**Kick-off: flake ice machine with its own store**

Fish counters, bars and hotel kitchens ask us for soft flake ice all day from one free-standing machine. We need an air-cooled flake ice machine with an insulated storage bin, 1,500 a year. It must run unattended, stop when the store is full and restart as ice is taken.

**Targets**
- Output: 300 kg of wet flake in 24 hours, about four fifths frozen, from water at 10 °C.
- Store: at least 120 kg. With the machine off for a 12-hour night at 25 °C, no more than 15 kg may melt.
- Space, door shut: 850 mm wide, 1,000 mm deep, 2,100 mm high.
- Floors slope to gullies: take up 20 mm, and keep 70 mm clear underneath for a mop at any setting.
- Empty mass: 150 kg. Two people deliver it with a sack truck.
- Door: one hand, 30 N at most, and it stays open by itself.
- Staff descale it with only a screwdriver. A fitter changes wearing parts on site without opening the refrigerant circuit.

**Connections**
- One 230 V, 10 A socket.
- Drinking water, G3/4, up to 6 bar. Keep at least 20 mm of air between the supply's outlet and the highest water in any tank.
- Waste: a 25 mm hose for the machinery and G3/4 for the store.

**Rules:** EN 60335-2-89 and the European food-contact regulations. Expect wash water, scale and descaler.

**Cost:** EUR 2,000 factory cost, complete.

**Our shop:** we are a sheet-metal works for catering equipment. We have no press that can draw large panels, and any tool bought outside must pay for itself at this volume.

## Design

**What the ice demands**

1. **Design output: 350 kg a day.** This leaves a sixth in hand over the 300 kg asked. Cooling 350 kg of water by 10 K and freezing 280 kg of it takes (350 × 42 + 280 × 334) kJ / 86,400 s = 1.25 kW. Scraping adds up to 0.14 kW, so the evaporator must take 1.4 kW.

2. **Load cases.** These are a full bin of 180 kg (1.8 kN on its floor), a jammed ice drive at full torque, 6 bar at the water valve, and a hand on the door.

**Where ice is made and where it waits**

3. **The machinery stands on top of the bin.** Beside it, a 450 mm condensing set in the 850 mm width leaves a store about 320 mm wide inside. At 740 mm deep, 250 litres would then stand over a metre high. On top, ice falls straight into a bin 676 × 741 mm inside. The head weighs about 100 kg, too much for two people to lift onto a bin 1.1 m high. Both boxes must therefore travel as one, and how to hold the head on a tilted sack truck has to be worked out.

4. **Ice is scraped continuously from a cold barrel.** The alternative freezes plates in batches, melts them off and crushes them. At 72 batches a day, 300 kg means 4.2 kg each; 10 mm thick, that needs 0.46 m² of plate and a crusher. The barrel's 80 mm bore, cooled over 192 mm, has 0.048 m².

**Scraping ice and holding the thrust**

5. **Barrel and auger are stainless 304.** The 79.4 mm flight runs 0.3 mm clear of the bore. Six bore grooves stop the ice from turning with it. At 14 rpm and 50 mm lead, the flight sweeps 2,309 mm² × 50 mm × 14 = 1.6 l/min. The output is about 0.5 l/min of loose flake, so the drive can stay slow.

6. **A bought 95 N m gear motor drives the auger through its hollow shaft.** Without friction, the thrust is 2π × 95 / 0.050 = 11.9 kN. The ice pushes the extruding head up and the auger down. Three M8 screws hold the head: 4 kN each over a 32.8 mm² core is 121 MPa in shear, and 185 MPa of bearing pressure on the barrel's wall, which yields at about 205 MPa, or 105 N m. A jammed motor can pass its rated torque, and the screws may share unevenly, so the wall isn't shown to hold: the maker must give the stall torque, and the joint may need more screws or a thicker wall. A 51107 bearing, rated 51 kN static, takes the auger. Four flange bolts close the loop, so the cabinet carries none of it.

7. **Water must not reach the gearbox.** The lower housing stacks a face seal, an open chamber with two weep holes, a lip seal and then the bearing. A leak shows in the drip tray first.

8. **The auger lifts out upward.** Its key passes the bearing and seals, so they can be changed with the refrigerant circuit shut. The coil is a copper tube soldered round the barrel's single outside diameter.

**Water that finds its own level**

9. **A float-fed reservoir stands beside the barrel and is joined to its foot.** Both hold the same level, near the top of the coil. At 6 bar the 2 mm nozzle pushes with 0.6 × 3.14 = 1.9 N; the half-sunk float gives about 4 N there through its 11:1 lever. The nozzle ends 27 mm above the overflow's lip.

10. **All stray water falls into one tray** with one 25 mm drain: condensate, weep, overflow and rinse.

**A cold box from flat sheet**

11. **0.8 mm stainless skins are foamed to a 3 mm ABS liner.** The foam is 38 mm thick. Without surface films, the leak is (2.9 m² × 0.65 + 0.5 m² × 3.5) W/K × 25 K = 91 W, or 12 kg of ice in 12 hours. With 25 mm of foam it would be 15 kg, with nothing left for the door's joint.

12. **The liner is welded from a wrapped wall, a folded header and a shallow formed floor.** Drawn in one piece, 0.5 m² of sheet would become about 2.9 m², and 3 mm would average 0.5 mm.

13. **The cost aim decides the hidden parts.** Floor pan, control box and reservoir shelf are galvanised, and the ice chute is stock pipe. Injection and blow moulds are bought only where one shape replaces several parts: door frame, door, collector, reservoir and drip tray.

**A door that needs no catch**

14. **The door hangs on two pins on a face sloped 20° from vertical.** Its weight shuts it. Opened 177°, it leans 17° past upright against the front panel. At about 3 kg, the lift is 3 × 9.81 × 0.2 / 0.38 = 15 N.

**Air and current**

15. **Air enters at the right through a filter and leaves at the back.** A foam seal at the condenser keeps warm air from going round again. The bought propane set draws 1,050 W and the gear motor is rated 200 W. The whole machine is rated 1,400 W, or 6.1 A at a power factor of 1.

**Making**

- Skins, panels, base, rails: laser cut or punched, then folded, except the flat back panel. Inside radii are at least one thickness.
- Barrel: turned pipe, honed after its flange and water stub are welded on; the coil goes on last.
- Auger and lower housing: turned, with bearing and seal seats finished to fit.
- Extruding head and cutter: lost-wax cast, seats turned where needed.
- Frame, collector, reservoir, tray: injection moulded with draft and even walls. The door is blow moulded and foamed.
- Bought: condensing set, gear motor, valves, seals, bearings, sensors, legs, fasteners.

**Assembly**

1. Screw skins to floor pan; fit trims and legs; lower in the liner; seal the sill, fit the frame and foam.
2. Fit baffle, door and gasket.
3. On the head's base, fit rails, sensor, lamp, insulation, tray and gear motor.
4. Set the housing with its seals on the gear motor, then the barrel with its coil; the same four bolts hold both.
5. Fit the refrigerant lines and condensing set; braze, test and charge; close the foam jacket.
6. Lower in the auger; fit extruding head, collector and cutter.
7. Fit hoses, side panels, reservoir, fascia, back panel with its electrics, and cover.
8. Set the head on the bin, strap it at the back, then fit filter and front panel.

**Check against the brief**

| Target | Verdict |
|---|---|
| 300 kg a day | To be tested; estimate 337 to 367 kg, by how wide the solder joins coil and barrel. My own 350 kg has no reserve |
| 120 kg stored | To be tested; estimate 140 to 180 kg |
| Stops when full, restarts | To be tested: an infrared sensor watches the heap beside the chute, and a switch at the collector's lid backs it up. Unattended running, guarded by a low-water switch and a freeze probe, is to be tested too |
| 15 kg melted overnight | To be tested; 12 kg worked |
| 850 × 1,000 × 2,100 mm | Met: 772 × 906 × 1,884 mm, with filter guides and rear connections |
| 20 mm levelling | Met: 25 mm |
| 70 mm clear | Missed once the waste pipe is fitted: 79 mm under the drain's tail, legs at their lowest; an elbow there would hang lower, and even tight under the pan leave less than 90 − 26 = 64 mm. The waste must leave above the pan, which may raise the liner's floor |
| 150 kg empty | Missed: about 166 kg, of which the condensing set alone is 33 kg; 16 kg must come out: about 10 by halving the 2 mm sheet (20 kg) of base and floor pan, if they stay stiff enough, and 6 from the condensing set, which must still give 1.4 kW of cooling; neither is priced |
| Two people, sack truck | Missed: how to hold the head on the tilted bin has to be worked out |
| Door 30 N, stays open | Met: about 15 N; 17° past upright |
| Descaling with a screwdriver | Met: two screws free the front panel, and the reservoir's lid is loose. The screws go in from the front, as an 850 mm space leaves only 78 mm beside the machine, too little for an ordinary screwdriver |
| Wearing parts on site | Met for auger, bearings and seals: the auger lifts out through the collector and needs about 190 mm above the cabinet, of the 216 mm free. Not shown for the gear motor: the housing under the piped barrel reaches 6 mm into it, and a way to free it has to be worked out. The cover's two screws are at its front; at the back, the machine would have to be drawn forward first, and with a full bin that is about 350 kg on four feet, which can tip if one catches |
| 230 V, 10 A | Met: 6.1 A at a power factor of 1, and under 10 A down to 0.61 |
| Water and waste connections | Met: G3/4 inlet, 25 mm head drain, G3/4 bin drain |
| 6 bar | To be tested; float force worked above |
| 20 mm air gap | Met: 22 mm with the overflow running about 5 mm deep, more than the inlet valve's 1.2 l/min needs |
| EN 60335-2-89, food contact | To be tested, including the propane charge and resistance to wash water, scale and descaler. The galvanised floor pan is open to the wet floor below: its life there must be proved, or the pan made stainless |
| EUR 2,000 | Not costed; served by folded sheet, galvanised hidden parts, stock pipe and bought units. Whether the moulds pay for themselves at 1,500 a year is open too, until tools and parts are quoted |

**Trade-offs I accept**

- The liner holds about 440 litres, but the heap under the chute fills only 290 to 325.
- The liner's floor corner is a weld fillet, harder to wipe than a moulded cove.
- The last ice lies about 600 mm below the door opening and needs a long scoop.

**Open points**

None of this is in the model yet, and all of it holds up release:

- head and bin carried as one
- 16 kg less
- the bin's waste
- a way to free the gear motor under the piped barrel
- an extruding-head joint shown to hold at the motor's stall torque

design.py (build123d, millimetres) builds the pieces and their assembly, and ends with product, the parts list, where each made piece names the folder of its shop programs. Its other words: bodies: what moves as one, the first standing still; joins: how the copies of a body hold; joints: a tree, each at 0 in the pose drawn; holds_by: the pair that keeps a setting, or hand, or load; stops: copies that meet at the end of a range; cables: drawn only; order: each copy with the way it comes from, and how far; show: about six seconds of the product at work; comes_out: pulls right out; carries: the load of its use; yearly: how many are made in a year; spec: the ratings, loads, sizes and flows of such a product. Part 1 of 3:

FILE: design.py
"""Air-cooled flake ice machine on an insulated storage bin: 350 kg a day of flake, four fifths frozen, from water at 10 C, with 1.4 kW of cooling at -17 C."""
from functools import cache
from math import asin, cos, degrees, hypot, radians, sin, tan

from build123d import *


# Cabinet. The back lies at y = 0; depths are counted from it.
WIDTH, HEIGHT = 760, 1884
HALF = WIDTH / 2
SKIN, PANEL, PLATE = 0.8, 1, 2  # sheet gauges; the head's 1 mm panels take screws, clinch and snap-in parts
FLANGE = 25
PLAY = 0.5  # between cut or folded pieces
SCREW_HOLE, PILOT, BOLT_HOLE = 4.8, 3.2, 9

# Bin, heights from its underside
LEG_H, LEG_D, FOOT_H, FOOT_AF, PAD_H = 115, 51, 36, 42, 5
BIN_D, BIN_H, SILL, TRIM_R, TRIM_SEAM, TRIM_LEG = 825, 976, 580, 22, 36, 30
LEGS = [(x, y) for x in (-337, 337) for y in (-36, 36 - BIN_D)]
TRIMS = [Pos(TRIM_R - HALF, TRIM_R - BIN_D), Pos(HALF - TRIM_R, TRIM_R - BIN_D) * Rot(Z=90)]
FOOT_THREAD, FOOT_PITCH, FOOT_STUB, FOOT_TRAVEL = 20, 2.5, 47, 25  # the foot screws up into the leg to level the bin
LEG_PLATE, LEG_PLATE_T, LEG_PLATE_EDGE = 85, 3, 30
LEG_PLATES = [Pos(*p, SKIN + PLATE) * Rot(Z=a) for p, a in zip(LEGS, (-90, 0, 180, 90))]
GASKET, GASKET_FREE = 4, 6  # the head's weight, 11 kPa, squeezes the sponge by a quarter to a third
PAN_RIM, RIM_GAP, FLANGE_GAP = 25, 55, 75  # the pan's rims and the skins' foot flanges stop short of the legs
PAN_SCREW_IN = 17
SIDE_SCREWS, END_SCREWS = (-110, -410, -710), (-270, 0, 270)
PAN_SCREWS = [(s * (HALF - PAN_SCREW_IN), y) for s in (-1, 1) for y in SIDE_SCREWS] + [(x, y) for x in END_SCREWS for y in (-PAN_SCREW_IN, PAN_SCREW_IN - BIN_D)]
FOAM, LINER, LINER_R = 39, 3, 10  # outside of the skin to outside of the liner
LINER_X, LINER_L = HALF - FOAM, BIN_D - 2 * FOAM
TRAY_Z, TRAY_RIM, TRAY_STEP, TRAY_FALL, DRAIN_HOLE = 90, 14, 22, 18, 27
DRAIN = (0, -BIN_D / 2, TRAY_Z - TRAY_STEP - TRAY_FALL)
BAFFLE_Y, BAFFLE_Z, BAFFLE_H, CLEAT_T, CLEAT_W = -560, 690, 240, 15, 30
HEADER_FOOT, HEADER_Z, HEADER_Y, HEADER_R = -46, 950, -581, 30  # the liner's piece behind the frame's top; it reaches under the gasket's front
BAFFLE_X, BAFFLE_SCREWS = LINER_X - LINER - CLEAT_T, (30, BAFFLE_H - 30)

# Door and frame, from the hinge: y runs up the slope and z stands out of it
HINGE_Y, HINGE_Z, SLOPE = -748, 957, 20
FRAME_FACE, FRAME_EDGE, FRAME_WALL, FRAME_BACK, SHOULDER_R = -32, -63, 4, -590, 70
WINDOW_X, WINDOW_TOP, WINDOW_FOOT = 337, -42, -280
LUG_X, LUG_W, LUG_R = 360, 36, 15
DOOR_X, DOOR_L, DOOR_R, DOOR_WALL, DOOR_EDGE, DOOR_OPEN = 378, 400, 16, 3, 6, 177
NOTCH_X, NOTCH_Y, NOSE_L, NOSE_DROP = 340.5, -19, 54, 20
CREASE_Y, CREASE_GAP, CREASE_L, CREASE_H, CREASE_X, CREASE_TIP = -176, 36, 66, 6, 241, 306
GRIP_X, GRIP_RISE, GRIP_Z = 285, 24, -15
PIN_D, PIN_L, EYE_D, EYE_DEPTH = 8, 60, 16, 26  # ISO 8745 grooved pin, and the seat of its bush in the door
DRAFT, MOULD_DRAFT = 0.6, 1.5

# Head, heights from its underside
HEAD_Z = LEG_H + BIN_H + GASKET
HEAD_D, HEAD_H, LIP, STRIP = 630, HEIGHT - HEAD_Z, 26, 47
WALL_H = HEAD_H - 2 * SKIN
REBATE, RETURN, BASE_RIM, INSULATION, CEILING, CEILING_PLAY = 20, 17, 55, 10, 2, 4
FRONT_X, FASCIA_H, SEAM = HALF - STRIP - PLAY, 134, 2.5
FASCIA_Z = HEAD_H - LIP - PLAY - FASCIA_H
FRONT_FOOT, FRONT_SWING = 4, 4  # the gap for a fingertip, and the degrees by which the panel swings out
FRONT_PINS = [(REBATE / 2 - HEAD_D, z) for z in (36, 580)]  # pegs at the left
FRONT_SCREWS, FRONT_POST = [(HALF - 61, z) for z in (70, 580)], 7.2  # at the right, driven from the front: beside the machine a screwdriver may have no room
FASCIA_SCREWS = (660, 750)
BACK_SCREW_X, FRONT_SCREW_X, FASCIA_SCREW_X = HALF - 16, HALF - 65, HALF - 57
WALL_SCREWS, COVER_SCREW, STRAP_SCREWS = (42, 380, 720), HEAD_H - 14, (16, -40)
SKIN_SCREWS = (60, 500, BIN_H + GASKET + STRAP_SCREWS[1])  # the top one holds the strap
VENT_L, VENT_W, VENT_PITCH = 80, 8, (88, 14)
FILTER_Z, FILTER, FILTER_T, GUIDE_L, GUIDE_LIP, GUIDE_FOOT = 246, 370, 8, 340, 12, 17
SIDE_VENTS, BACK_VENTS = (4, 25), ((85, 265), (6, 27))  # count, and middle and count

# Fascia and board, from the middle of the board; lamps, keys and displays are centred and evenly spaced
FASCIA_T, FASCIA_R, OVERLAY, BOARD_Z = 3, 1, 0.5, 695
TAPE = 1  # of the fascia's thickness: foam tape lets the acrylic grow 0.4 on the steel
LAMPS, LAMP_D = [(44 * k, 19) for k in range(-3, 4)], 18
KEYS, KEY_D, KEY_RING = [(70 * (k - 1.5), -20) for k in range(4)], 39, 3.5
DISPLAYS, DISPLAY = [(-172, 0), (172, 0)], (40, 27)
DISPLAY_ROWS = 22  # between its two rows of pins
BOARD, BOARD_T, BOARD_GAP, BOARD_WINDOW, WINDOW_R = (420, 120), 1.6, 6, (400, 84), 4
BOARD_HOLES = [(x, z) for x in (-200, -70, 70, 200) for z in (-53, 53)]
PLUGS = {"supply": -180, "inlet": -160, "drain": -142, "light": -124, "relays": -95, "spout": -45, "room": 45, "probe": 100, "water": 130, "bin": 160}  # along the lower edge
PLUG_Z = -52

# Machinery on the base
RAIL_H, UNIT_RAIL, DRIVE_RAIL = 25, (-560, -30), (-373, -155)  # from end to end, along y and along x
DECK = PLATE + RAIL_H
UNIT_X, UNIT_Y, UNIT_HOLES = 137, -300, (400, 390)  # condensing unit, blowing toward -x
UNIT_W, UNIT_D, UNIT_H, FAN_D, POT = 420, 450, 400, 300, (235, 180, 220)
POT_Y = 172 - UNIT_D / 2 + POT[1] / 2
UNIT_PIPE, SUCTION_Z, LIQUID_Z = 197, 140, 80
AUGER_X, AUGER_Y, GEAR_H, GEAR_W, GEAR_FEET = -265, -290, 100, 140, (176, 100)
GEAR_BOLTS = [(AUGER_X + s * GEAR_FEET[0] / 2, AUGER_Y + t * GEAR_FEET[1] / 2) for t in (-1, 1) for s in (-1, 1)]
SPACER_D, SPACER_H = 16, 25  # the gear motor stands on steel spacers that pass through the drip tray
GEAR_TOP = DECK + SPACER_H + GEAR_H
SENSOR, BIN_LAMP = (-125, -505), (145, -480)  # the sensor meets the heap beside its peak, 100 under the chute's mouth

# Freezing unit, heights from the underside of the barrel's flange
BARREL_OD, BORE, BARREL_Z, BARREL_TOP, GROOVE = 87, 80, 4, 314, (3, 0.8)  # one diameter, so that the coil goes on last
BORE_LEAD = [(BORE / 2 + 0.6, BARREL_TOP), (BORE / 2, BARREL_TOP - 2)]  # for the extruding head
RING_Z, RING_D, RING_W = BARREL_TOP - 4.5, 84.7, 2  # groove of the collector's O-ring 84 x 1.5
FLANGE_D, FLANGE_T, FLANGE_PCD, GLAND_D = 140, 11.5, 122, 84.7  # the gland takes an O-ring 80 x 3
FLANGE_BOLTS = PolarLocations(FLANGE_PCD / 2, 4, 45).local_locations
INLET_Z, STUB_D, HOSE_OD, HOSE_WALL, INLET_L = 36, 12, 15.9, 2.4, 50
HOUSING_H, PILOT_D, PILOT_H, RECESS = 30, 95, 6, 8
FREEZER_Z = GEAR_TOP + HOUSING_H
SEAL_D, SEAT_D, SEAT_Z, SEAL_Z = 45, 63, 15, 24  # bellows face seal with an EN 12756 seat
WEEP_D, WEEP_Z, LIP_D, LIP_Z, LIP_W = 6, -7.5, 58, -17.5, 7  # what the face seal lets by runs out over a DIN 3760 lip seal
BEARING_BORE, BEARING_D, BEARING_Z, BEARING_W = 35, 52, -30, 12
TAIL_D, TAIL_Z, KEY_Z, KEY = 25, -82, -60, (36, 8, 7)  # DIN 6885 key; it passes bearing and seals, so the auger lifts out at the top
SPIGOT_R, BEARING_FIT, TAIL_FIT = BORE / 2 - 0.03, BEARING_BORE - 0.01, TAIL_D - 0.01  # both fits are h6
HOUSING_TOP = [(SPIGOT_R - 1, SEAL_Z), (SPIGOT_R, SEAL_Z - 2), (SPIGOT_R, 0), (FLANGE_D / 2, 0)]
HOUSING_FOOT = [(PILOT_D / 2 - 0.5, -HOUSING_H - PILOT_H), (PILOT_D / 2 - 0.03, 0.5 - HOUSING_H - PILOT_H), (PILOT_D / 2 - 0.03, -HOUSING_H), (FLANGE_D / 2, -HOUSING_H)]
HOUSING_IN = [(SEAT_D / 2 + 0.5, SEAL_Z), (SEAT_D / 2, SEAL_Z - 1), (SEAT_D / 2, SEAT_Z), (LIP_D / 2 + 0.5, SEAT_Z), (LIP_D / 2 + 0.5, LIP_Z + LIP_W + 1), (LIP_D / 2, LIP_Z + LIP_W - 0.5),
              (LIP_D / 2, LIP_Z), (BEARING_D / 2 + 0.5, LIP_Z), (BEARING_D / 2 + 0.5, BEARING_Z + 6), (BEARING_D / 2 + 0.01, BEARING_Z + 4), (BEARING_D / 2 + 0.01, BEARING_Z),
              (19, BEARING_Z), (19, -HOUSING_H - PILOT_H)]
ROOT_D, FLIGHT_D, LEAD, LAND, FLANK, FLIGHT_Z = 58, 79.4, 50, 3, 15, 40
FLIGHT_ROOT = LAND + (FLIGHT_D - ROOT_D) * tan(radians(FLANK))
ROOT_Z, ROOT_TOP, JOURNAL_D, JOURNAL_TOP, SPIGOT_D, SPIGOT_FLAT, AUGER_TOP = 54, 268, 29.85, 328, 20, 8, 348  # the journal has 0.13 of play in the pressed bush
TAP_DRILL, TAP_DEPTH, DRILL_DEPTH, CENTRE = 6.8, 18, 24, 4  # M8 for the cutter's bolt, and the tail's centre hole
SHOULDER_Z, TAIL_TOP = BEARING_Z + BEARING_W, BEARING_Z - 2
AUGER_TAIL = [(TAIL_D / 2 - 1, TAIL_Z), (TAIL_FIT / 2, TAIL_Z + 1), (TAIL_FIT / 2, TAIL_TOP), (BEARING_BORE / 2 - 1, TAIL_TOP), (BEARING_FIT / 2, TAIL_TOP + 3), (BEARING_FIT / 2, SHOULDER_Z),
              (SEAL_D / 2 - 0.7, SHOULDER_Z), (SEAL_D / 2, SHOULDER_Z + 2), (SEAL_D / 2, ROOT_Z), (ROOT_D / 2, ROOT_Z), (FLIGHT_D / 2, ROOT_Z + 4)]
AUGER_HEAD = [(FLIGHT_D / 2, ROOT_TOP), (JOURNAL_D / 2, ROOT_TOP), (JOURNAL_D / 2, JOURNAL_TOP - 1), (JOURNAL_D / 2 - 1, JOURNAL_TOP),
              (SPIGOT_D / 2, JOURNAL_TOP), (SPIGOT_D / 2, AUGER_TOP - 1), (SPIGOT_D / 2 - 1, AUGER_TOP)]
DIE_Z, DIE_TOP, HUB_D, NECK_D, BUSH_D, FIN, FIN_LEAD, DIE_SCREW_Z = 271, 326, 44, 42, 34, 14, 10, 286
DIE_TAP, DIE_DRILL, SPOT_D, SPOT = 15, 18, 15, 0.8  # tapped holes, and the spot faces for their bonded seals
DIE_ANGLES = (90, 210, 330)
DIE_SCREWS = [Rot(Z=a) * Location((BARREL_OD / 2, 0, DIE_SCREW_Z), (0, 90, 0)) for a in DIE_ANGLES]
CONE_D, CUTTER_H, SWEEP_R, PADDLE = 84, 21, 70, 8
COIL_D, COIL_WALL, COIL_Z, COIL_PITCH, COIL_TURNS, COIL_LEAD, COIL_ANGLE = 10, 1, 64, 11, 17.5, 105, 45
COIL_R, COIL_TOP = (BARREL_OD + COIL_D) / 2 + 0.05, COIL_Z + COIL_PITCH * COIL_TURNS
JACKET_R, JACKET_Z, JACKET_TOP = 75, COIL_Z - 16, COIL_TOP + 16
BOWL_R, SPOUT_R, BOWL_H, BOWL_RIM, MOULD_WALL, COLLAR, LID = 78, 52, 55, 17, 2.5, 20, 3
CHUTE_Y, CHUTE_ANGLE, CHUTE_D, CHUTE_WALL, CHUTE_END, FUNNEL = -175, 40, 90, 3, -25, 45  # the spout is turned toward the bin's middle
CHUTE = (AUGER_X - CHUTE_Y * sin(radians(CHUTE_ANGLE)), AUGER_Y + CHUTE_Y * cos(radians(CHUTE_ANGLE)))
CHUTE_L = FREEZER_Z + BARREL_TOP - FUNNEL - CHUTE_END
PEGS, PEG_D, PEG_H = [(s * x, y) for s in (-1, 1) for x, y in ((62, 63), (44, CHUTE_Y - 45))], 8, 20  # the collector's lid rises on them as far as their washers
MAGNET_D = 5  # the reed closes within 8 of it and opens at 12
SPOUT_SWITCH = Rot(Z=degrees(asin((SPOUT_R - BOWL_R) / CHUTE_Y))) * Pos(-BOWL_R - 10, CHUTE_Y / 2)  # ice that backs up lifts the lid's magnet off it
SLAB_X, SLAB_BACK, SLAB_FRONT = LINER_X - 6, -FOAM - 6, HEADER_Y + 6  # insulation under the base
SLAB_OUTLINE = [[x, y, LINER_R] for x, y in ((-SLAB_X, SLAB_FRONT), (SLAB_X, SLAB_FRONT), (SLAB_X, SLAB_BACK), (-SLAB_X, SLAB_BACK))]
SLAB_HOLES = [(CHUTE, CHUTE_D - 3), (SENSOR, 30), (BIN_LAMP, 32)]  # the slab grips the chute

# Drip tray under freezing unit and reservoir; its floor falls to the back
DRIP, DRIP_AT, DRIP_Z, DRIP_FALL = (280, 584), (-232, -306), 72, 1
DRIP_BACK = DRIP_AT[1] + DRIP[1] / 2
DRIP_COLLARS = [(CHUTE, CHUTE_D + 2, PLATE, DRIP_Z), (SENSOR, 36, PLATE, DRIP_Z), *[(p, SPACER_D + 0.6, DECK, DECK + SPACER_H) for p in GEAR_BOLTS]]  # place, bore, foot, top
WASTE_AT, WASTE_D, WASTE_L = (AUGER_X, 40.5), 25, 25  # the head's one drain takes a 25 mm waste hose behind the back panel

# Refrigerant lines, along their axes; each end laps 8 in a brazed socket
LAP, LIQUID_D, SUCTION_D, LINE_WALL = 8, 8, 12, 0.9
COIL = Pos(AUGER_X, AUGER_Y, FREEZER_Z) * Rot(Z=COIL_ANGLE)
VALVE, COIL_OUT, STUB_X = COIL * Pos(COIL_LEAD + 18, -COIL_R, COIL_Z), COIL * Pos(COIL_LEAD, COIL_R, COIL_TOP), UNIT_X - UNIT_D / 2
LIQUID_Y, SUCTION_Y, LIQUID_TOP = UNIT_Y - UNIT_PIPE, UNIT_Y + UNIT_PIPE, 160
LIQUID_LINE = [(STUB_X + LAP, LIQUID_Y, DECK + LIQUID_Z), (STUB_X - 25, LIQUID_Y, DECK + LIQUID_Z), (STUB_X - 25, LIQUID_Y, LIQUID_TOP), (-70, -405, LIQUID_TOP),
               (VALVE.position.X, VALVE.position.Y, LIQUID_TOP), (VALVE * Pos(Z=-22)).position]  # round the chute
SUCTION_BEND = (COIL_OUT * Pos((SUCTION_Y - COIL_OUT.position.Y) / sin(radians(COIL_ANGLE)), 0)).position
SUCTION_LINE = [(COIL_OUT * Pos(-LAP, 0)).position, SUCTION_BEND, (SUCTION_BEND.X, SUCTION_Y, DECK + SUCTION_Z), (STUB_X + LAP, SUCTION_Y, DECK + SUCTION_Z)]
SLEEVE = [(COIL_OUT * Pos(-36, 0)).position, *SUCTION_LINE[1:3], (UNIT_X - POT_Y - 18, SUCTION_Y, DECK + SUCTION_Z)]  # from the jacket to the compressor
FEELERS = [(COIL_OUT * Location((x, 0, 0), (0, -90, 0)), d, length) for x, d, length in ((53, 10, 50), (13, 6, 20))]  # the valve's bulb and the freeze probe

# Reservoir behind the front panel, from the middle of its rim; its water stands 68 down, level with the top of the coil
TANK_X, TANK_Y, TANK_Z, TANK, TANK_RIM = -195, -545, FREEZER_Z + 323, (200, 90, 115), (17, 12)
TANK_SCREWS = [(s * (TANK[0] / 2 + 10), s * 30) for s in (-1, 1)]  # their heads locate the loose lid
OUTLET, OVERFLOW, LOW_WATER, NIPPLE = (AUGER_X - TANK_X, 0), (80, -22), (78, 22), 22
OVERFLOW_D, OVERFLOW_OD, SPILL = 19, 24.5, -55  # the standpipe's lip leaves an air gap of 27 under the nozzle
PIPE_G14, PIPE_G34, TUBE_D, FLOAT_HOLE, STEM_Z, STEM_L, SOCKET = 13.157, 26.44, 6.35, 13.5, -18, 16, 12  # float valve G1/4, water inlet G3/4, 1/4 inch push-in tube
FLOAT_SEAT = Location((-TANK[0] / 2 - STEM_Z * tan(radians(MOULD_DRAFT)), 0, STEM_Z), (0, -MOULD_DRAFT, 0))
PIVOT, NOZZLE, NOZZLE_D, FLOAT_AT, FLOAT_D, FLOAT_W, FLOAT_DROP = (8, -13), (18, -10), 2, (118, -50), 50, 56, 13.6  # half under, the float gives 4 N against the 1.9 N of 6 bar
SHELF_SCREWS = [(-FRONT_SCREW_X, TANK_Z - z) for z in (20, 60)]
NIPPLE_Z, STUB_END = TANK_Z - TANK[2] - NIPPLE, AUGER_Y - BORE / 2 - 1 - INLET_L
INLET_VALVE, DRAIN_VALVE, VALVE_LUGS, VALVE_LIFT = Vector(-315, -30, 550), Vector(AUGER_X, TANK_Y, 74), (-22, 22), 8
TUBE_END, TUBE_BEND = ((Pos(TANK_X, TANK_Y, TANK_Z) * FLOAT_SEAT * Pos(x, 0)).position for x in (SOCKET - STEM_L, -60))
SUPPLY_TUBE = [INLET_VALVE - (0, 0, 30 - SOCKET), (INLET_VALVE.X, INLET_VALVE.Y, TUBE_BEND.Z), (TUBE_BEND.X, -200, TUBE_BEND.Z), TUBE_BEND, TUBE_END]
TEE, BARB, HOSE_R = Vector(AUGER_X, -445, FREEZER_Z + INLET_Z), (9, 30), 40  # the low point, from which the barrel is drained
HOSES = {"Feed hose": [TEE - (0, BARB[0], 0), Vector(AUGER_X, TANK_Y, TEE.Z), Vector(AUGER_X, TANK_Y, NIPPLE_Z + 17)],
         "Barrel hose": [TEE + (0, BARB[0], 0), Vector(AUGER_X, STUB_END + 20, TEE.Z)],
         "Drain hose": [TEE - (0, 0, BARB[0]), Vector(AUGER_X, TEE.Y, DRAIN_VALVE.Z), DRAIN_VALVE + (0, 20, 0)]}
WASTE_HOSE = [Vector(TANK_X + OVERFLOW[0], TANK_Y + OVERFLOW[1], z) for z in (NIPPLE_Z + 17, DRIP_Z - 5)]

# Control box, from the middle of its floor's back edge
BOX_X, BOX_Z, BOX = 170, 500, (300, 150, 75)
BOX_SCREWS = [(BOX_X + x, BOX_Z - 25) for x in (-120, 0, 120)]
RELAYS, RELAY_HOLES, SUPPLY, SUPPLY_HOLES = [(-20, -42), (-20, -105)], 47.6, (90, -100), 39
BLOCK, BLOCK_HOLES, EARTH, MAINS_INLET = (-95, -100), 52, (-130, -40), (-90, 38)
GLANDS = [(-70, -62), (40, -72)]
RELAY_SCREWS = [(x + s * RELAY_HOLES / 2, y) for x, y in RELAYS for s in (-1, 1)]
BLOCK_SCREWS = [(BLOCK[0] + s * BLOCK_HOLES / 2, BLOCK[1]) for s in (-1, 1)]
SUPPLY_SCREWS = [(SUPPLY[0] + s * SUPPLY_HOLES / 2, SUPPLY[1]) for s in (-1, 1)]
SUPPLY_WASHER = 1  # a spring lock washer under each of them, pressed flat
LID_SCREW = (-BOX[1] / 2, BOX[2] - 14)

# Openings in the back panel
BACK_HOLES = {SCREW_HOLE: [(s * BACK_SCREW_X, z) for s in (-1, 1) for z in (*WALL_SCREWS, STRAP_SCREWS[0])] + BOX_SCREWS,
              27: [(INLET_VALVE.X, INLET_VALVE.Z), WASTE_AT]}
INLET_CUT, INLET_AT = (27.5, 47.5), (BOX_X + MAINS_INLET[0], BOX_Z + MAINS_INLET[1])  # IEC 60320 C14 inlet

LOW, TOP = (Align.CENTER, Align.CENTER, Align.MIN), (Align.CENTER, Align.CENTER, Align.MAX)
CUT = Mode.SUBTRACT
HINGE = Location((0, HINGE_Y, HINGE_Z), (90 - SLOPE, 0, 0))
GATE_EDGE = (HINGE.inverse() * Pos(0, FRAME_WALL - BIN_D, SILL)).position

def slope(y, z):
    """A point of the door's side view, as (y, z) of the bin."""
    p = (HINGE * Pos(0, y, z)).position
    return p.Y, p.Z


def slope_y(level, z):
    """Bin y at which the sloping plane `level` reaches the height z."""
    return HINGE_Y + ((z - HINGE_Z) * sin(radians(SLOPE)) - level) / cos(radians(SLOPE))


def slope_z(level, y):
    """Bin height at which the sloping plane `level` reaches y."""
    return HINGE_Z + ((y - HINGE_Y) * cos(radians(SLOPE)) + level) / sin(radians(SLOPE))

def fold(plane, points, start, end, t, radius=None):
    """Folded sheet that lies to the left of `points`, from start to end along the plane's normal."""
    corners = [Vector(p) for p in points]
    left = [Vector(0, 0, 1).cross(b - a).normalized() for a, b in zip(corners, corners[1:])]
    middle = [p + (a + b) * (t / 2 / (1 + a.dot(b))) for p, a, b in zip(corners, left[:1] + left, left + left[-1:])]
    with BuildPart() as sheet:
        with BuildSketch(plane.offset(start)):
            with BuildLine():
                FilletPolyline(*middle, radius=(radius or t) + t / 2)
            trace(line_width=t)
        extrude(amount=end - start, dir=plane.z_dir)
    return sheet.part


def turned(*profile):
    """A solid of revolution about z from (radius, z) corners."""
    with BuildPart() as body:
        with BuildSketch(Plane.XZ):
            Polygon(*profile, align=None)
        revolve(axis=Axis.Z)
    return body.part


def ring(outside, inside, start, end):
    return turned((inside / 2, start), (outside / 2, start), (outside / 2, end), (inside / 2, end))


def hexagon(flats, inside, start, end):
    with BuildPart() as body:
        with BuildSketch(Plane.XY.offset(start)):
            RegularPolygon(flats / 2, 6, major_radius=False)
            if inside:
                Circle(inside / 2, mode=CUT)
        extrude(amount=end - start)
    return body.part


def pipe(points, d, wall, radius):
    with BuildPart() as body:
        with BuildLine() as path:
            FilletPolyline(*points, radius=radius)
        with BuildSketch(Plane(points[0], z_dir=Vector(points[1]) - Vector(points[0]))):
            Circle(d / 2)
            Circle(d / 2 - wall, mode=CUT)
        sweep(path=path.wire())
    return body.part


def facing(point, way):
    """A place whose z axis points that way."""
    return Plane(point, z_dir=way).location


def holes(plane, places, d, depth=6):
    """Cutters for holes through the sheets that lie in that plane."""
    return [plane * Pos(p) * Cylinder(d / 2, 2 * depth, mode=Mode.PRIVATE) for p in places]


def vents(middle, count):
    """A field of slots, too narrow for a finger."""
    with BuildSketch() as slot:
        SlotOverall(VENT_L, VENT_W)
    return Compound([Pos(middle) * place * slot.face() for place in GridLocations(*VENT_PITCH, *count).local_locations])


# ---- Bin

def body_outline(back, bottom, top=BIN_H):
    """Side view of the skins' edge, on which the frame sits."""
    with BuildSketch() as side:
        seam, shoulder = TRIM_R - BIN_D, slope_y(FRAME_EDGE, top)
        Polygon((back, bottom), (back, top), (shoulder, top), (seam, slope_z(FRAME_EDGE, seam)), (seam, bottom), align=None)
        fillet(side.vertices().sort_by_distance((shoulder, top))[0], SHOULDER_R)
    return side.sketch


@cache
def make_bin_side_left():
    with BuildPart() as side:
        with BuildSketch(Plane.YZ.offset(-HALF)):
            add(body_outline(-3 * SKIN, 2 * SKIN))
            with Locations((FRAME_BACK, BIN_H)):  # the top flange's bend starts here
                Rectangle(-FRAME_BACK, 2 * SKIN, align=(Align.MIN, Align.MAX), mode=CUT)
        extrude(amount=SKIN)
        add(fold(Plane.XZ, [(-HALF, 10), (-HALF, 0), (FLANGE - HALF, 0)], FLANGE_GAP, BIN_D - FLANGE_GAP, SKIN))
        add(fold(Plane.XZ, [(FLANGE - HALF, BIN_H), (-HALF, BIN_H), (-HALF, BIN_H - 10)], FLANGE + 7, -FRAME_BACK - 2, SKIN))
        add(fold(Plane.XY, [(FLANGE + 5 - HALF, -SKIN), (-HALF, -SKIN), (-HALF, -10)], 2 * SKIN, BIN_H - 2 * SKIN, SKIN))
        add(holes(Plane.XY, [(PAN_SCREW_IN - HALF, y) for y in SIDE_SCREWS], SCREW_HOLE), mode=CUT)
        add(holes(Plane.XZ, [(-BACK_SCREW_X, z) for z in SKIN_SCREWS], PILOT), mode=CUT)
    return side.part


def make_bin_side_right():
    return mirror(make_bin_side_left(), Plane.YZ)


@cache
def make_bin_front():
    with BuildPart() as front:
        with BuildSketch(Plane.XZ.offset(BIN_D)):
            with Locations((0, 2 * SKIN)):
                Rectangle(WIDTH - 2 * TRIM_SEAM, SILL - 2 * SKIN, align=(Align.CENTER, Align.MIN))
        extrude(amount=-SKIN)
        add(fold(Plane.YZ, [(-BIN_D, 10), (-BIN_D, 0), (FLANGE - BIN_D, 0)], FLANGE_GAP - HALF, HALF - FLANGE_GAP, SKIN))
        add(holes(Plane.XY, [(x, PAN_SCREW_IN - BIN_D) for x in END_SCREWS], SCREW_HOLE), mode=CUT)
    return front.part


@cache
def make_bin_back():
    with BuildPart() as back:
        with BuildSketch(Plane.XZ):
            with Locations((0, BIN_H / 2)):
                Rectangle(WIDTH - 2, BIN_H - 4 * SKIN)
        extrude(amount=SKIN)
        add(fold(Plane.YZ, [(-FLANGE, 0), (0, 0), (0, BIN_H), (-FLANGE, BIN_H)], FLANGE_GAP - HALF, HALF - FLANGE_GAP, SKIN))
        add(holes(Plane.XY, [(x, -PAN_SCREW_IN) for x in END_SCREWS], SCREW_HOLE), mode=CUT)
        add(holes(Plane.XZ, [(s * BACK_SCREW_X, z) for s in (-1, 1) for z in SKIN_SCREWS[:2]], SCREW_HOLE), mode=CUT)
        add(holes(Plane.XZ, [(s * BACK_SCREW_X, SKIN_SCREWS[2]) for s in (-1, 1)], PILOT), mode=CUT)  # the straps' screws bite in both skins
    return back.part


@cache
def make_corner_trim():
    """About the axis of its curve; its legs lie behind the skins."""
    r = TRIM_R - SKIN
    return fold(Plane.XY, [(-r, TRIM_LEG), (-r, -r), (TRIM_LEG, -r)], 2 * SKIN, SILL, SKIN, r - SKIN)


@cache
def make_floor_pan():
    x, y, bend = HALF - SKIN, BIN_D - SKIN, 2 * PLATE
    with BuildPart() as pan:
        with BuildSketch(Plane.XY.offset(SKIN)):
            with Locations((0, -BIN_D / 2)):
                RectangleRounded(2 * (x - bend), y - SKIN - 2 * bend, TRIM_R - 5)
        extrude(amount=PLATE)
        add(fold(Plane.XZ, [(-x, PAN_RIM), (-x, SKIN), (x, SKIN), (x, PAN_RIM)], RIM_GAP, BIN_D - RIM_GAP, PLATE))
        add(fold(Plane.YZ, [(-y, PAN_RIM), (-y, SKIN), (-SKIN, SKIN), (-SKIN, PAN_RIM)], RIM_GAP - HALF, HALF - RIM_GAP, PLATE))
        add(holes(Plane.XY, PAN_SCREWS, PILOT) + holes(Plane.XY, LEGS, 17) + holes(Plane.XY, [DRAIN[:2]], 70), mode=CUT)
    return pan.part


@cache
def make_leg_plate():
    """From the leg's axis; it spreads the leg's load into the pan"""
    with BuildPart() as plate:
        with BuildSketch():
            with Locations((-LEG_PLATE_EDGE, -LEG_PLATE_EDGE)):
                RectangleRounded(LEG_PLATE, LEG_PLATE, 12, align=Align.MIN)
            Circle(18.8 / 2, mode=CUT)  # centres the DIN 929 nut
        extrude(amount=LEG_PLATE_T)
    return plate.part


@cache
def liner_sheet():
    front = FOAM - BIN_D
    with BuildPart() as sheet:
        add(fold(Plane.XY, [(-0.1, -FOAM), (-LINER_X, -FOAM), (-LINER_X, front), (LINER_X, front), (LINER_X, -FOAM), (0.1, -FOAM)], TRAY_Z, BIN_H, LINER, LINER_R))
        extrude(Plane.YZ * body_outline(0, 0), HALF, both=True, mode=Mode.INTERSECT)
    return sheet.part


def sill_notch():
    """The liner's edge runs level through its front bends."""
    return Pos(0, FOAM - BIN_D + LINER_R + LINER, slope_z(FRAME_EDGE, FOAM - BIN_D)) * Box(WIDTH, 50, 100, align=(Align.CENTER, Align.MAX, Align.MIN), mode=Mode.PRIVATE)


@cache
def make_liner_wall():
    """ABS sheet wrapped hot and welded at the back: one deep draw would thin too far"""
    return liner_sheet() - sill_notch()


def make_sill_seal():
    """Closes the joint between liner and frame before the bin is foamed"""
    return liner_sheet() & sill_notch()


def header_line():
    return [(HEADER_Y, BIN_H), (HEADER_Y, HEADER_Z), (slope_y(FRAME_EDGE, HEADER_Z), HEADER_Z), slope(HEADER_FOOT, FRAME_EDGE)]


def make_liner_header():
    """Welded between the liner's sides, it shuts off all foam behind the frame's top from the ice"""
    top, back, shoulder, foot = header_line()
    middle = (HEADER_Y - 45, HEADER_Z)
    with BuildPart() as header:
        add(fold(Plane.YZ, [top, back, middle], LINER - LINER_X, LINER_X - LINER, LINER))
        add(fold(Plane.YZ, [middle, shoulder, foot], LINER - LINER_X, LINER_X - LINER, LINER, HEADER_R))
    return header.part


def header_section():
    """The room between the liner's header and the frame."""
    inner, skirt = FRAME_FACE - FRAME_WALL, WINDOW_TOP + FRAME_WALL + 1
    return [*header_line()[:3], slope(skirt, FRAME_EDGE), slope(skirt, inner), (slope_y(inner, BIN_H), BIN_H)]


def make_header_foam():
    """A strip of rigid foam board keeps the frame's top from sweating"""
    with BuildPart() as strip:
        with BuildSketch(Plane.YZ):
            Polygon(*header_section()[::-1], align=None)
        extrude(amount=LINER_X - LINER, both=True)
    return strip.part


def tray_form(grow):
    """The dish of the liner's floor, from the middle of its rim; `grow` is added all round."""
    with BuildPart() as dish:
        for inset, z in ((TRAY_RIM - grow * 0.4, -grow), (TRAY_RIM + TRAY_STEP - grow * 0.4, -TRAY_STEP - grow)):
            with BuildSketch(Plane.XY.offset(z)):
                RectangleRounded(2 * (LINER_X - inset), LINER_L - 2 * inset, 45 - inset + TRAY_RIM)
        with BuildSketch(Plane.XY.offset(-TRAY_STEP - TRAY_FALL - grow)):
            RectangleRounded(70, 70, 23)
        loft(ruled=True)
    return dish.part


def make_liner_floor():
    with BuildPart() as tray:
        Box(2 * LINER_X, LINER_L, LINER, align=TOP)
        add(tray_form(LINER))
        add(tray_form(0), mode=CUT)
        Cylinder(DRAIN_HOLE / 2, 200, mode=CUT)
    return tray.part


@cache
def foam_room():
    """What the liner takes up."""
    with BuildPart() as room:
        with Locations((0, DRAIN[1], TRAY_Z - LINER)):
            Box(2 * LINER_X, LINER_L, BIN_H, align=LOW)
        with Locations((0, DRAIN[1], TRAY_Z)):
            add(tray_form(LINER))
    return room.part


@cache
def foam_block():
    """All that the skins, the pan and the frame enclose."""
    with BuildPart() as block:
        with BuildSketch(Plane.YZ):
            add(body_outline(0, 0))
            Rectangle(BIN_D, SILL, align=(Align.MAX, Align.MIN))
        extrude(amount=HALF, both=True)
        add(frame_form(FRAME_WALL))
        with BuildSketch(Plane.XY.offset(SKIN + PLATE)) as plan:
            with Locations((0, -BIN_D / 2)):
                Rectangle(WIDTH - 2 * SKIN, BIN_D - 2 * SKIN)
            fillet(plan.vertices().group_by(Axis.Y)[0], TRIM_R - SKIN)
        extrude(amount=BIN_H - 2 * SKIN - PLATE, mode=Mode.INTERSECT)
    return block.part


def make_bin_foam():
    """Rigid polyurethane, foamed between the liner and the skins."""
    with BuildPart() as foam:
        add(foam_block())
        add([foam_room(), make_floor_pan(), make_bin_side_left(), make_bin_side_right(), *[p * make_corner_trim() for p in TRIMS]], mode=CUT)
        add([p * make_leg_plate() for p in LEG_PLATES], mode=CUT)
        add(holes(Plane.XY, PAN_SCREWS, 9, 12) + holes(Plane.XY, LEGS, 29, 26) + holes(Plane.XY, [DRAIN[:2]], 70, 60), mode=CUT)
    return foam.part


def make_bin_gasket():
    """A closed ring on the bin's walls and header: nothing runs under the head into the ice."""
    with BuildPart() as gasket:
        with BuildSketch():
            Rectangle(WIDTH, -FRAME_BACK, align=(Align.CENTER, Align.MAX))
            with Locations((0, (HEADER_Y - FOAM) / 2)):
                RectangleRounded(2 * (LINER_X - LINER), -HEADER_Y - FOAM - 2 * LINER, LINER_R, mode=CUT)
        extrude(amount=GASKET_FREE)
    return gasket.part


def make_baffle():
    """Keeps the heap of ice back from the door; its folded edges stiffen it and spare the hand."""
    x, bend = BAFFLE_X, 2 * PANEL
    with BuildPart() as baffle:
        add(fold(Plane.XY, [(-x, CLEAT_W), (-x, 0), (x, 0), (x, CLEAT_W)], bend, BAFFLE_H - bend, PANEL))
        add(fold(Plane.YZ, [(FLANGE, BAFFLE_H), (0, BAFFLE_H), (0, 0), (FLANGE, 0)], bend - x, x - bend, PANEL))
        add(holes(Plane.YZ, [(CLEAT_W / 2, z) for z in BAFFLE_SCREWS], SCREW_HOLE, HALF), mode=CUT)
    return baffle.part


def make_baffle_cleat():
    """Takes the baffle's screws, so that none pierces the liner."""
    with BuildPart() as cleat:
        Box(CLEAT_T, CLEAT_W, BAFFLE_H, align=LOW)
        add(holes(Plane.YZ, [(0, z) for z in BAFFLE_SCREWS], PILOT, CLEAT_T), mode=CUT)
    return cleat.part


# ---- Frame and door

def drafted(width, length, radius, middle, start, end):
    """A rounded block on the slope that narrows outward (or widens, if it is drawn inward)."""
    with BuildPart() as block:
        with BuildSketch(Plane(HINGE).offset(start)):
            with Locations(middle):
                RectangleRounded(width, length, radius)
        extrude(amount=end - start, taper=DRAFT)
    return block.part


@cache
def frame_form(inset):
    """The frame as a solid block, in the bin's coordinates; with an inset, the room behind its walls."""
    top, front, face = BIN_H + GASKET - inset, inset - BIN_D, FRAME_FACE - inset
    with BuildPart() as form:
        with BuildSketch(Plane.YZ) as side:
            Polygon((FRAME_BACK, SILL), (FRAME_BACK, top), (slope_y(face, top), top), (front, slope_z(face, front)), (front, SILL), align=None)
            fillet(side.vertices().sort_by_distance((slope_y(face, top), top))[0], 10 - inset)
            fillet(side.vertices().sort_by_distance((front, slope_z(face, front)))[0], 60 - inset)
        extrude(amount=HALF + 5, both=True)
        with BuildSketch(Plane.XY.offset(SILL)):  # the corners run on from the trims
            with Locations((0, -BIN_D / 2)):
                RectangleRounded(WIDTH + 3 - 2 * inset, BIN_D - 2 * inset, TRIM_R + 1.5 - inset)
        extrude(amount=BIN_H, mode=Mode.INTERSECT)
        add(drafted(WIDTH + 4 - 2 * inset, 1600, 5, (0, 0), FRAME_EDGE - 190, 20), mode=Mode.INTERSECT)
        add(drafted(2 * (WINDOW_X + inset) + 1.4, WINDOW_TOP - WINDOW_FOOT + 2 * inset + 1.4, 16 + inset, (0, (WINDOW_TOP + WINDOW_FOOT) / 2), 0, FRAME_EDGE - 10), mode=CUT)
    return form.part


def lug_form(inset):
    """Both hinge lugs, from the hinge."""
    r, foot = LUG_R - inset, FRAME_FACE - inset - 3
    with BuildPart() as lugs:
        with BuildSketch(Plane.YZ.offset(LUG_X)):
            Circle(r)
            Polygon((r, 0), (-r, 0), (-r - 1, foot), (r + 1, foot), align=None)
        extrude(amount=LUG_W, both=True)
        with BuildSketch(Plane.XY.offset(foot)):
            with Locations((LUG_X, 0)):
                Rectangle(LUG_W - 2 * inset, 4 * LUG_R)
        extrude(amount=r - foot + 1, taper=DRAFT, mode=Mode.INTERSECT)
        mirror(about=Plane.YZ)
    return lugs.part


@cache
def behind_frame():
    """The bin's body, which the frame caps, and the room inside the frame; from the hinge."""
    with BuildPart() as body:
        with BuildSketch(Plane.YZ):
            add(body_outline(0, 0))
            Rectangle(BIN_D + 50, SILL, align=(Align.MAX, Align.MIN))
        extrude(amount=HALF + 100, both=True)
        add([frame_form(FRAME_WALL), HINGE * lug_form(FRAME_WALL)])
    return HINGE.inverse() * body.part


def frame_moulding():
    with BuildPart() as frame:
        add([HINGE.inverse() * frame_form(0), lug_form(0)])
        add(behind_frame(), mode=CUT)
        split(bisect_by=Plane(GATE_EDGE, z_dir=(0, 1, 0)))  # the sill's edge is square to the draw, for the gate
    return frame.part


def make_door_frame():
    return frame_moulding() - holes(Plane.YZ, [(0, 0)], PIN_D, HALF)


@cache
def door_form(inset):
    """The door's outside, from the hinge; with an inset, the hollow inside it."""
    r, back, foot = DOOR_R - inset, FRAME_FACE + inset, inset - DOOR_L
    heel = (r - cos(radians(30)) * -back) / sin(radians(30))  # the back is bevelled up to the round top edge
    roll = NOSE_L - DOOR_L + inset * tan(radians(NOSE_DROP / 2))
    nose = r - (roll - foot) * tan(radians(NOSE_DROP))
    with BuildSketch() as side:
        Polygon((0, r), (roll, r), (foot, nose), (foot, back), (heel, back), (r * sin(radians(30)), -r * cos(radians(30))), align=None)
        for corner, radius in (((roll, r), 150), ((foot, nose), 28), ((foot, back), 8), ((heel, back), 12)):
            fillet(side.vertices().sort_by_distance(corner)[0], radius - inset)
        Circle(r)
    with BuildPart() as door:
        with BuildSketch(Plane.YZ):
            add(side.sketch)
        extrude(amount=DOOR_X - inset, both=True)
        with BuildSketch():  # notches for the frame's lugs
            with Locations(*[(s * (NOTCH_X + 50), NOTCH_Y + 50) for s in (-1, 1)]):
                RectangleRounded(100 + 2 * inset, 100 + 2 * inset, 2 + inset)
        extrude(amount=50, both=True, mode=CUT)
        fillet([e for f in door.faces().filter_by(Axis.X) if abs(f.center().X) > NOTCH_X + 10 for e in f.edges() if e.center().Y < NOTCH_Y - inset - 0.1], DOOR_EDGE - inset)
        add(grip(inset), mode=CUT)
        hollow = [e for f in door.faces() if f.center().Y < GRIP_RISE + 10 - DOOR_L and f.geom_type in (GeomType.CONE, GeomType.TORUS, GeomType.PLANE)
                  and abs(f.center().X) < GRIP_X and f.center().Z > GRIP_Z - inset - 0.1 for e in f.edges()]
        fillet([e for e in hollow if hollow.count(e) == 1], 5 - inset)
        for turn in (0, 180):  # two wedges that rise toward the middle make the creases
            add(Pos(0, CREASE_Y, r) * Rot(Z=turn) * crease(inset))
    return door.part


def grip(inset):
    """The arched hollow in the door's rolled edge."""
    arch = (GRIP_X ** 2 + GRIP_RISE ** 2) / (2 * GRIP_RISE)
    with BuildPart() as hollow:
        with Locations((0, GRIP_RISE - DOOR_L - arch, GRIP_Z - inset)):
            Cone(arch + inset * 0.84, arch + inset * 0.84 + 40 * tan(radians(10)), 40, align=LOW)
        fillet(hollow.edges().filter_by(GeomType.CIRCLE).sort_by(Axis.Z)[0], 3 + inset)
    return hollow.part


def crease(inset):
    gap = CREASE_GAP + inset * 0.4
    with BuildPart() as wedge:
        with BuildSketch():
            Polygon((-CREASE_X, gap), (CREASE_X, gap), (CREASE_TIP, gap + CREASE_L), (-CREASE_TIP, gap + CREASE_L), align=None)
        extrude(amount=CREASE_H + 2, taper=55)
        split(bisect_by=Plane((0, gap + CREASE_L - 1, 0), z_dir=(0, CREASE_H, CREASE_L - 10)), keep=Keep.BOTTOM)
    return wedge.part


def make_door():
    with BuildPart() as door:
        add(door_form(0))
        add(door_form(DOOR_WALL), mode=CUT)
        add(holes(Plane.YZ, [(0, 0)], EYE_D, HALF), mode=CUT)
    return door.part


def make_door_foam():
    """Polyurethane, foamed in through a pin hole"""
    with BuildPart() as foam:
        add(door_form(DOOR_WALL))
        add([facing((s * NOTCH_X, 0, 0), (-s, 0, 0)) * ring(EYE_D + 2, 0, 0, EYE_DEPTH) for s in SIDES], mode=CUT)
    return foam.part


# ---- Head cabinet

def make_base():
    x, back, front = HALF - PANEL, -2 * PANEL, REBATE + PANEL - HEAD_D
    with BuildPart() as base:
        add(fold(Plane.XZ, [(-x, BASE_RIM), (-x, 0), (x, 0), (x, BASE_RIM)], 2 * PLATE - back, -front - 2 * PLATE, PLATE))
        add(fold(Plane.YZ, [(front, BASE_RIM), (front, 0), (back, 0), (back, BASE_RIM)], 2 * PLATE - x, x - 2 * PLATE, PLATE))
        add(holes(Plane.XY, [CHUTE], CHUTE_D + 2) + holes(Plane.XY, [SENSOR, BIN_LAMP], 18.5), mode=CUT)
        with Locations((WASTE_AT[0], 0, WASTE_AT[1] - 16)):  # the drip tray's drain lies in this notch
            Box(32, 20, BASE_RIM, align=LOW, mode=CUT)
        add(holes(Plane.XZ, [(s * BACK_SCREW_X, z) for s in (-1, 1) for z in (WALL_SCREWS[0], STRAP_SCREWS[0])], PILOT), mode=CUT)
        add(holes(Plane.XZ.offset(-front), [(s * FRONT_SCREW_X, WALL_SCREWS[0]) for s in (-1, 1)], PILOT), mode=CUT)
    return base.part


def slab(thickness, wider):
    """A sheet under the base, its holes `wider` than the insulation's."""
    with BuildPart() as sheet:
        with BuildSketch():
            with Locations((0, SLAB_BACK)):
                RectangleRounded(2 * SLAB_X, SLAB_BACK - SLAB_FRONT, LINER_R, align=(Align.CENTER, Align.MAX))
            for place, d in SLAB_HOLES:
                with Locations(place):
                    Circle((d + wider) / 2, mode=CUT)
        extrude(amount=-thickness)
    return sheet.part


def make_base_insulation():
    return slab(INSULATION, 0)


def make_ceiling():
    """The washable face of the insulation"""
    return slab(CEILING, CEILING_PLAY)


def drip_floor(rise):
    """The plane of the drip tray's underside, `rise` higher."""
    return Plane((0, DRIP_BACK, DECK + 0.2 + rise), z_dir=(0, sin(radians(DRIP_FALL)), cos(radians(DRIP_FALL))))


def drip_floor_z(y):
    return DECK + 0.2 + MOULD_WALL / 2 + (DRIP_BACK - y) * tan(radians(DRIP_FALL))


def drip_form(inset):
    with BuildPart() as form:
        with BuildSketch(Plane.XY.offset(DRIP_Z)):
            with Locations(DRIP_AT):
                RectangleRounded(DRIP[0] - 2 * inset, DRIP[1] - 2 * inset, 10 - inset)
        extrude(amount=-DRIP_Z, taper=MOULD_DRAFT)
        split(bisect_by=drip_floor(inset))
    return form.part


def drip_collars():
    """Solid upstands, widest at the floor: water can't reach what passes through them."""
    draft, collars = tan(radians(DRAFT)), []
    for (x, y), bore, foot, top in DRIP_COLLARS:
        floor = drip_floor_z(y)
        r = bore / 2 + MOULD_WALL + (top - floor) * draft
        collars.append(Pos(x, y) * turned((0, foot), (r - (floor - foot) * draft, foot), (r, floor), (bore / 2 + MOULD_WALL, top), (0, top)))
    return collars


def waste_form(start, end, near, far):
    return facing((WASTE_AT[0], 0, WASTE_AT[1]), (0, 1, 0)) * turned((0, start), (near / 2, start), (far / 2, end), (0, end))


def waste_bore():
    return waste_form(DRIP_BACK - 5, WASTE_L, WASTE_D - 5.6, WASTE_D - 4.6)

def make_drip_tray():
    """Takes condensate, the seal's weep, the overflow and the rinse to one drain"""
    seat = DRAIN_VALVE.Z - 12
    with BuildPart() as tray:
        add([drip_form(0), waste_form(DRIP_BACK - 2, WASTE_L, WASTE_D + 0.6, WASTE_D - 0.2)])
        add([drip_form(MOULD_WALL), waste_bore()], mode=CUT)
        add(drip_collars())
        add([Pos(p) * turned((0, foot), (bore / 2 + (top - foot) * tan(radians(DRAFT)), foot), (bore / 2, top), (0, top)) for p, bore, foot, top in DRIP_COLLARS], mode=CUT)
        with Locations(*[(DRAIN_VALVE.X + x, DRAIN_VALVE.Y) for x in VALVE_LUGS]):  # bosses for the drain valve
            floor = drip_floor_z(DRAIN_VALVE.Y)
            add(turned((0, floor), (4.5, floor), (4.2, seat), (0, seat)))
            add(turned((0, floor + 1.5), (PILOT / 2 - 0.15, floor + 1.5), (PILOT / 2 + 0.1, seat), (0, seat)), mode=CUT)
    return tray.part


def rail(ends, middle, span):
    """A hat section, spot welded to the base, with two weld nuts under its crown."""
    with BuildPart() as hat:
        add(fold(Plane.XZ, [(-32, 0), (-14, 0), (-14, RAIL_H - PLATE), (14, RAIL_H - PLATE), (14, 0), (32, 0)], -ends[1], -ends[0], PLATE))
        add(holes(Plane.XY.offset(RAIL_H), [(0, middle + s * span / 2) for s in (-1, 1)], 10.5), mode=CUT)  # they centre the DIN 929 nuts
    return hat.part


def make_unit_rail():
    return rail(UNIT_RAIL, UNIT_Y, UNIT_HOLES[1])


def make_drive_rail():
    return rail(DRIVE_RAIL, AUGER_X, GEAR_FEET[0])


@cache
def side_panel():
    """Its front return is the corner strip, and ends in a rebate for the front panel."""
    x, rebate = STRIP - HALF, REBATE - HEAD_D
    with BuildPart() as side:
        add(fold(Plane.XY, [(30 - HALF, -PANEL), (-HALF, -PANEL), (-HALF, -HEAD_D), (x, -HEAD_D), (x, rebate), (x + 28, rebate)], 0, WALL_H, PANEL))
        add(holes(Plane.XZ, [(-BACK_SCREW_X, z) for z in WALL_SCREWS[1:]], PILOT) + holes(Plane.XZ.offset(HEAD_D), [(-BACK_SCREW_X, COVER_SCREW)], PILOT), mode=CUT)
        add(holes(Plane.XZ, [(-BACK_SCREW_X, z) for z in (WALL_SCREWS[0], STRAP_SCREWS[0])], SCREW_HOLE), mode=CUT)
        add(holes(Plane.XZ.offset(-rebate), [(-FRONT_SCREW_X, WALL_SCREWS[0]), *[(-FASCIA_SCREW_X, z) for z in FASCIA_SCREWS]], SCREW_HOLE), mode=CUT)
    return side.part


def make_side_panel_left():
    return side_panel() - (holes(Plane.XZ.offset(HEAD_D - REBATE), SHELF_SCREWS, SCREW_HOLE) + holes(Plane.YZ.offset(STRIP - HALF), FRONT_PINS, SCREW_HOLE))


def make_side_panel_right():
    with BuildPart() as side:
        add(mirror(side_panel(), Plane.YZ, mode=Mode.PRIVATE))
        add(holes(Plane.XZ.offset(HEAD_D - REBATE), FRONT_SCREWS, FRONT_POST), mode=CUT)
        extrude((Plane.YZ.offset(HALF) * vents((UNIT_Y, FILTER_Z), SIDE_VENTS)).faces(), -PANEL, clean=False, mode=CUT)  # the condenser's air inlet
    return side.part


def make_filter_guide():
    """A Z section, spot welded outside the right panel; from the filter's edge"""
    step = FILTER_T + PANEL
    return fold(Plane.XZ, [(step, GUIDE_LIP), (step, 0), (0, 0), (0, -GUIDE_FOOT)], -GUIDE_L / 2, GUIDE_L / 2, PANEL)


def make_front_panel():
    """The service door: with its two screws out, its right edge swings forward and it comes off the pegs."""
    x, edge, top, bend = FRONT_X, REBATE - PANEL - HEAD_D, FASCIA_Z - SEAM, 2 * PANEL
    with BuildPart() as front:
        add(fold(Plane.XY, [(-x, edge), (-x, -HEAD_D), (x, -HEAD_D), (x, edge)], FRONT_FOOT + bend, top - bend, PANEL))
        add(fold(Plane.YZ, [(edge - 5, top), (-HEAD_D, top), (-HEAD_D, FRONT_FOOT), (edge - 5, FRONT_FOOT)], bend - x, x - bend, PANEL))
        add(holes(Plane.YZ.offset(-x), FRONT_PINS, 4) + holes(Plane.XZ.offset(HEAD_D), FRONT_SCREWS, 5.8), mode=CUT)  # for the clinch studs and the screws
    return front.part


def make_fascia_panel():
    """Ties the side panels, and keeps board and wiring in place while the front is off."""
    x, rebate = FRONT_X, REBATE - HEAD_D
    with BuildPart() as panel:
        add(fold(Plane.XY, [(RETURN - x, rebate), (-x, rebate), (-x, -HEAD_D), (x, -HEAD_D), (x, rebate), (x - RETURN, rebate)], FASCIA_Z, WALL_H, PANEL))
        with BuildSketch(Plane.XZ.offset(HEAD_D)):  # behind the fascia
            with Locations((0, BOARD_Z)):
                RectangleRounded(*BOARD_WINDOW, WINDOW_R)
                with Locations(*BOARD_HOLES):
                    Circle(2.1)
        extrude(amount=-PANEL, mode=CUT)
        add(holes(Plane.XZ.offset(-rebate), [(s * FASCIA_SCREW_X, z) for s in (-1, 1) for z in FASCIA_SCREWS], PILOT), mode=CUT)
    return panel.part


def make_back_panel():
    with BuildPart() as back:
        with BuildSketch(Plane.XZ):
            Rectangle(WIDTH - 2, WALL_H, align=(Align.CENTER, Align.MIN))
            with Locations(INLET_AT):
                RectangleRounded(*INLET_CUT, 1, mode=CUT)
            for d, places in BACK_HOLES.items():
                with Locations(*places):
                    Circle(d / 2, mode=CUT)
        extrude(amount=PANEL)
        extrude((Plane.XZ * vents(*BACK_VENTS)).faces(), PANEL, clean=False, mode=CUT)  # the air outlet
    return back.part


def make_top_cover():
    """From the middle of its top face's back edge."""
    x, front = HALF + PLAY + SKIN, -HEAD_D - PLAY - SKIN
    with BuildPart() as cover:
        add(fold(Plane.XZ, [(x, -LIP), (x, 0), (-x, 0), (-x, -LIP)], SKIN, -front - 2 * SKIN, SKIN))
        add(fold(Plane.YZ, [(SKIN, -LIP), (SKIN, 0), (front, 0), (front, -LIP)], 2 * SKIN - x, x - 2 * SKIN, SKIN))
        add(holes(Plane.XZ.offset(HEAD_D), [(s * BACK_SCREW_X, COVER_SCREW - HEAD_H) for s in (-1, 1)], SCREW_HOLE), mode=CUT)
    return cover.part


def make_strap():
    with BuildPart() as strap:
        with BuildSketch(Plane.XZ):
            with Locations((0, sum(STRAP_SCREWS) / 2)):
                RectangleRounded(24, STRAP_SCREWS[0] - STRAP_SCREWS[1] + 24, 4)
            with Locations((0, STRAP_SCREWS[0])):
                Circle(SCREW_HOLE / 2, mode=CUT)
            with Locations((0, STRAP_SCREWS[1])):  # a slot, as the gasket may settle more or less
                SlotCenterToCenter(5, SCREW_HOLE, rotation=90, mode=CUT)
        extrude(amount=-PANEL)
    return strap.part


def fascia_outline():
    """From the middle of the board, face up."""
    with BuildSketch() as outline:
        with Locations((0, FASCIA_Z - BOARD_Z)):
            RectangleRounded(2 * FRONT_X, FASCIA_H, FASCIA_R, align=(Align.CENTER, Align.MIN))
    return outline.sketch


def make_fascia_tape():
    """Black closed-cell foam, adhesive on both faces: an elastic bond that also seals round the board's window"""
    with BuildPart() as tape:
        with BuildSketch():
            add(fascia_outline())
            RectangleRounded(*BOARD_WINDOW, WINDOW_R, mode=CUT)
        extrude(amount=TAPE)
    return tape.part


def make_fascia():
    with BuildPart() as fascia:
        with BuildSketch():
            add(fascia_outline())
            with Locations(*LAMPS):
                Circle(LAMP_D / 2 + PLAY, mode=CUT)
            with Locations(*KEYS):
                Circle(KEY_D / 2 + PLAY, mode=CUT)
            with Locations(*DISPLAYS):
                Rectangle(DISPLAY[0] + 2 * PLAY, DISPLAY[1] + 2 * PLAY, mode=CUT)
        extrude(amount=FASCIA_T - TAPE)
    return fascia.part


def make_fascia_overlay():
    """One clear self-adhesive sheet over lamps, keys and displays keeps water from the board."""
    with BuildPart() as overlay:
        extrude(fascia_outline(), OVERLAY)
    return overlay.part


def make_control_board():
    with BuildPart() as board:
        with BuildSketch():
            RectangleRounded(*BOARD, 3)
            with Locations(*BOARD_HOLES):
                Circle(1.6, mode=CUT)
        extrude(amount=BOARD_T)
    return board.part
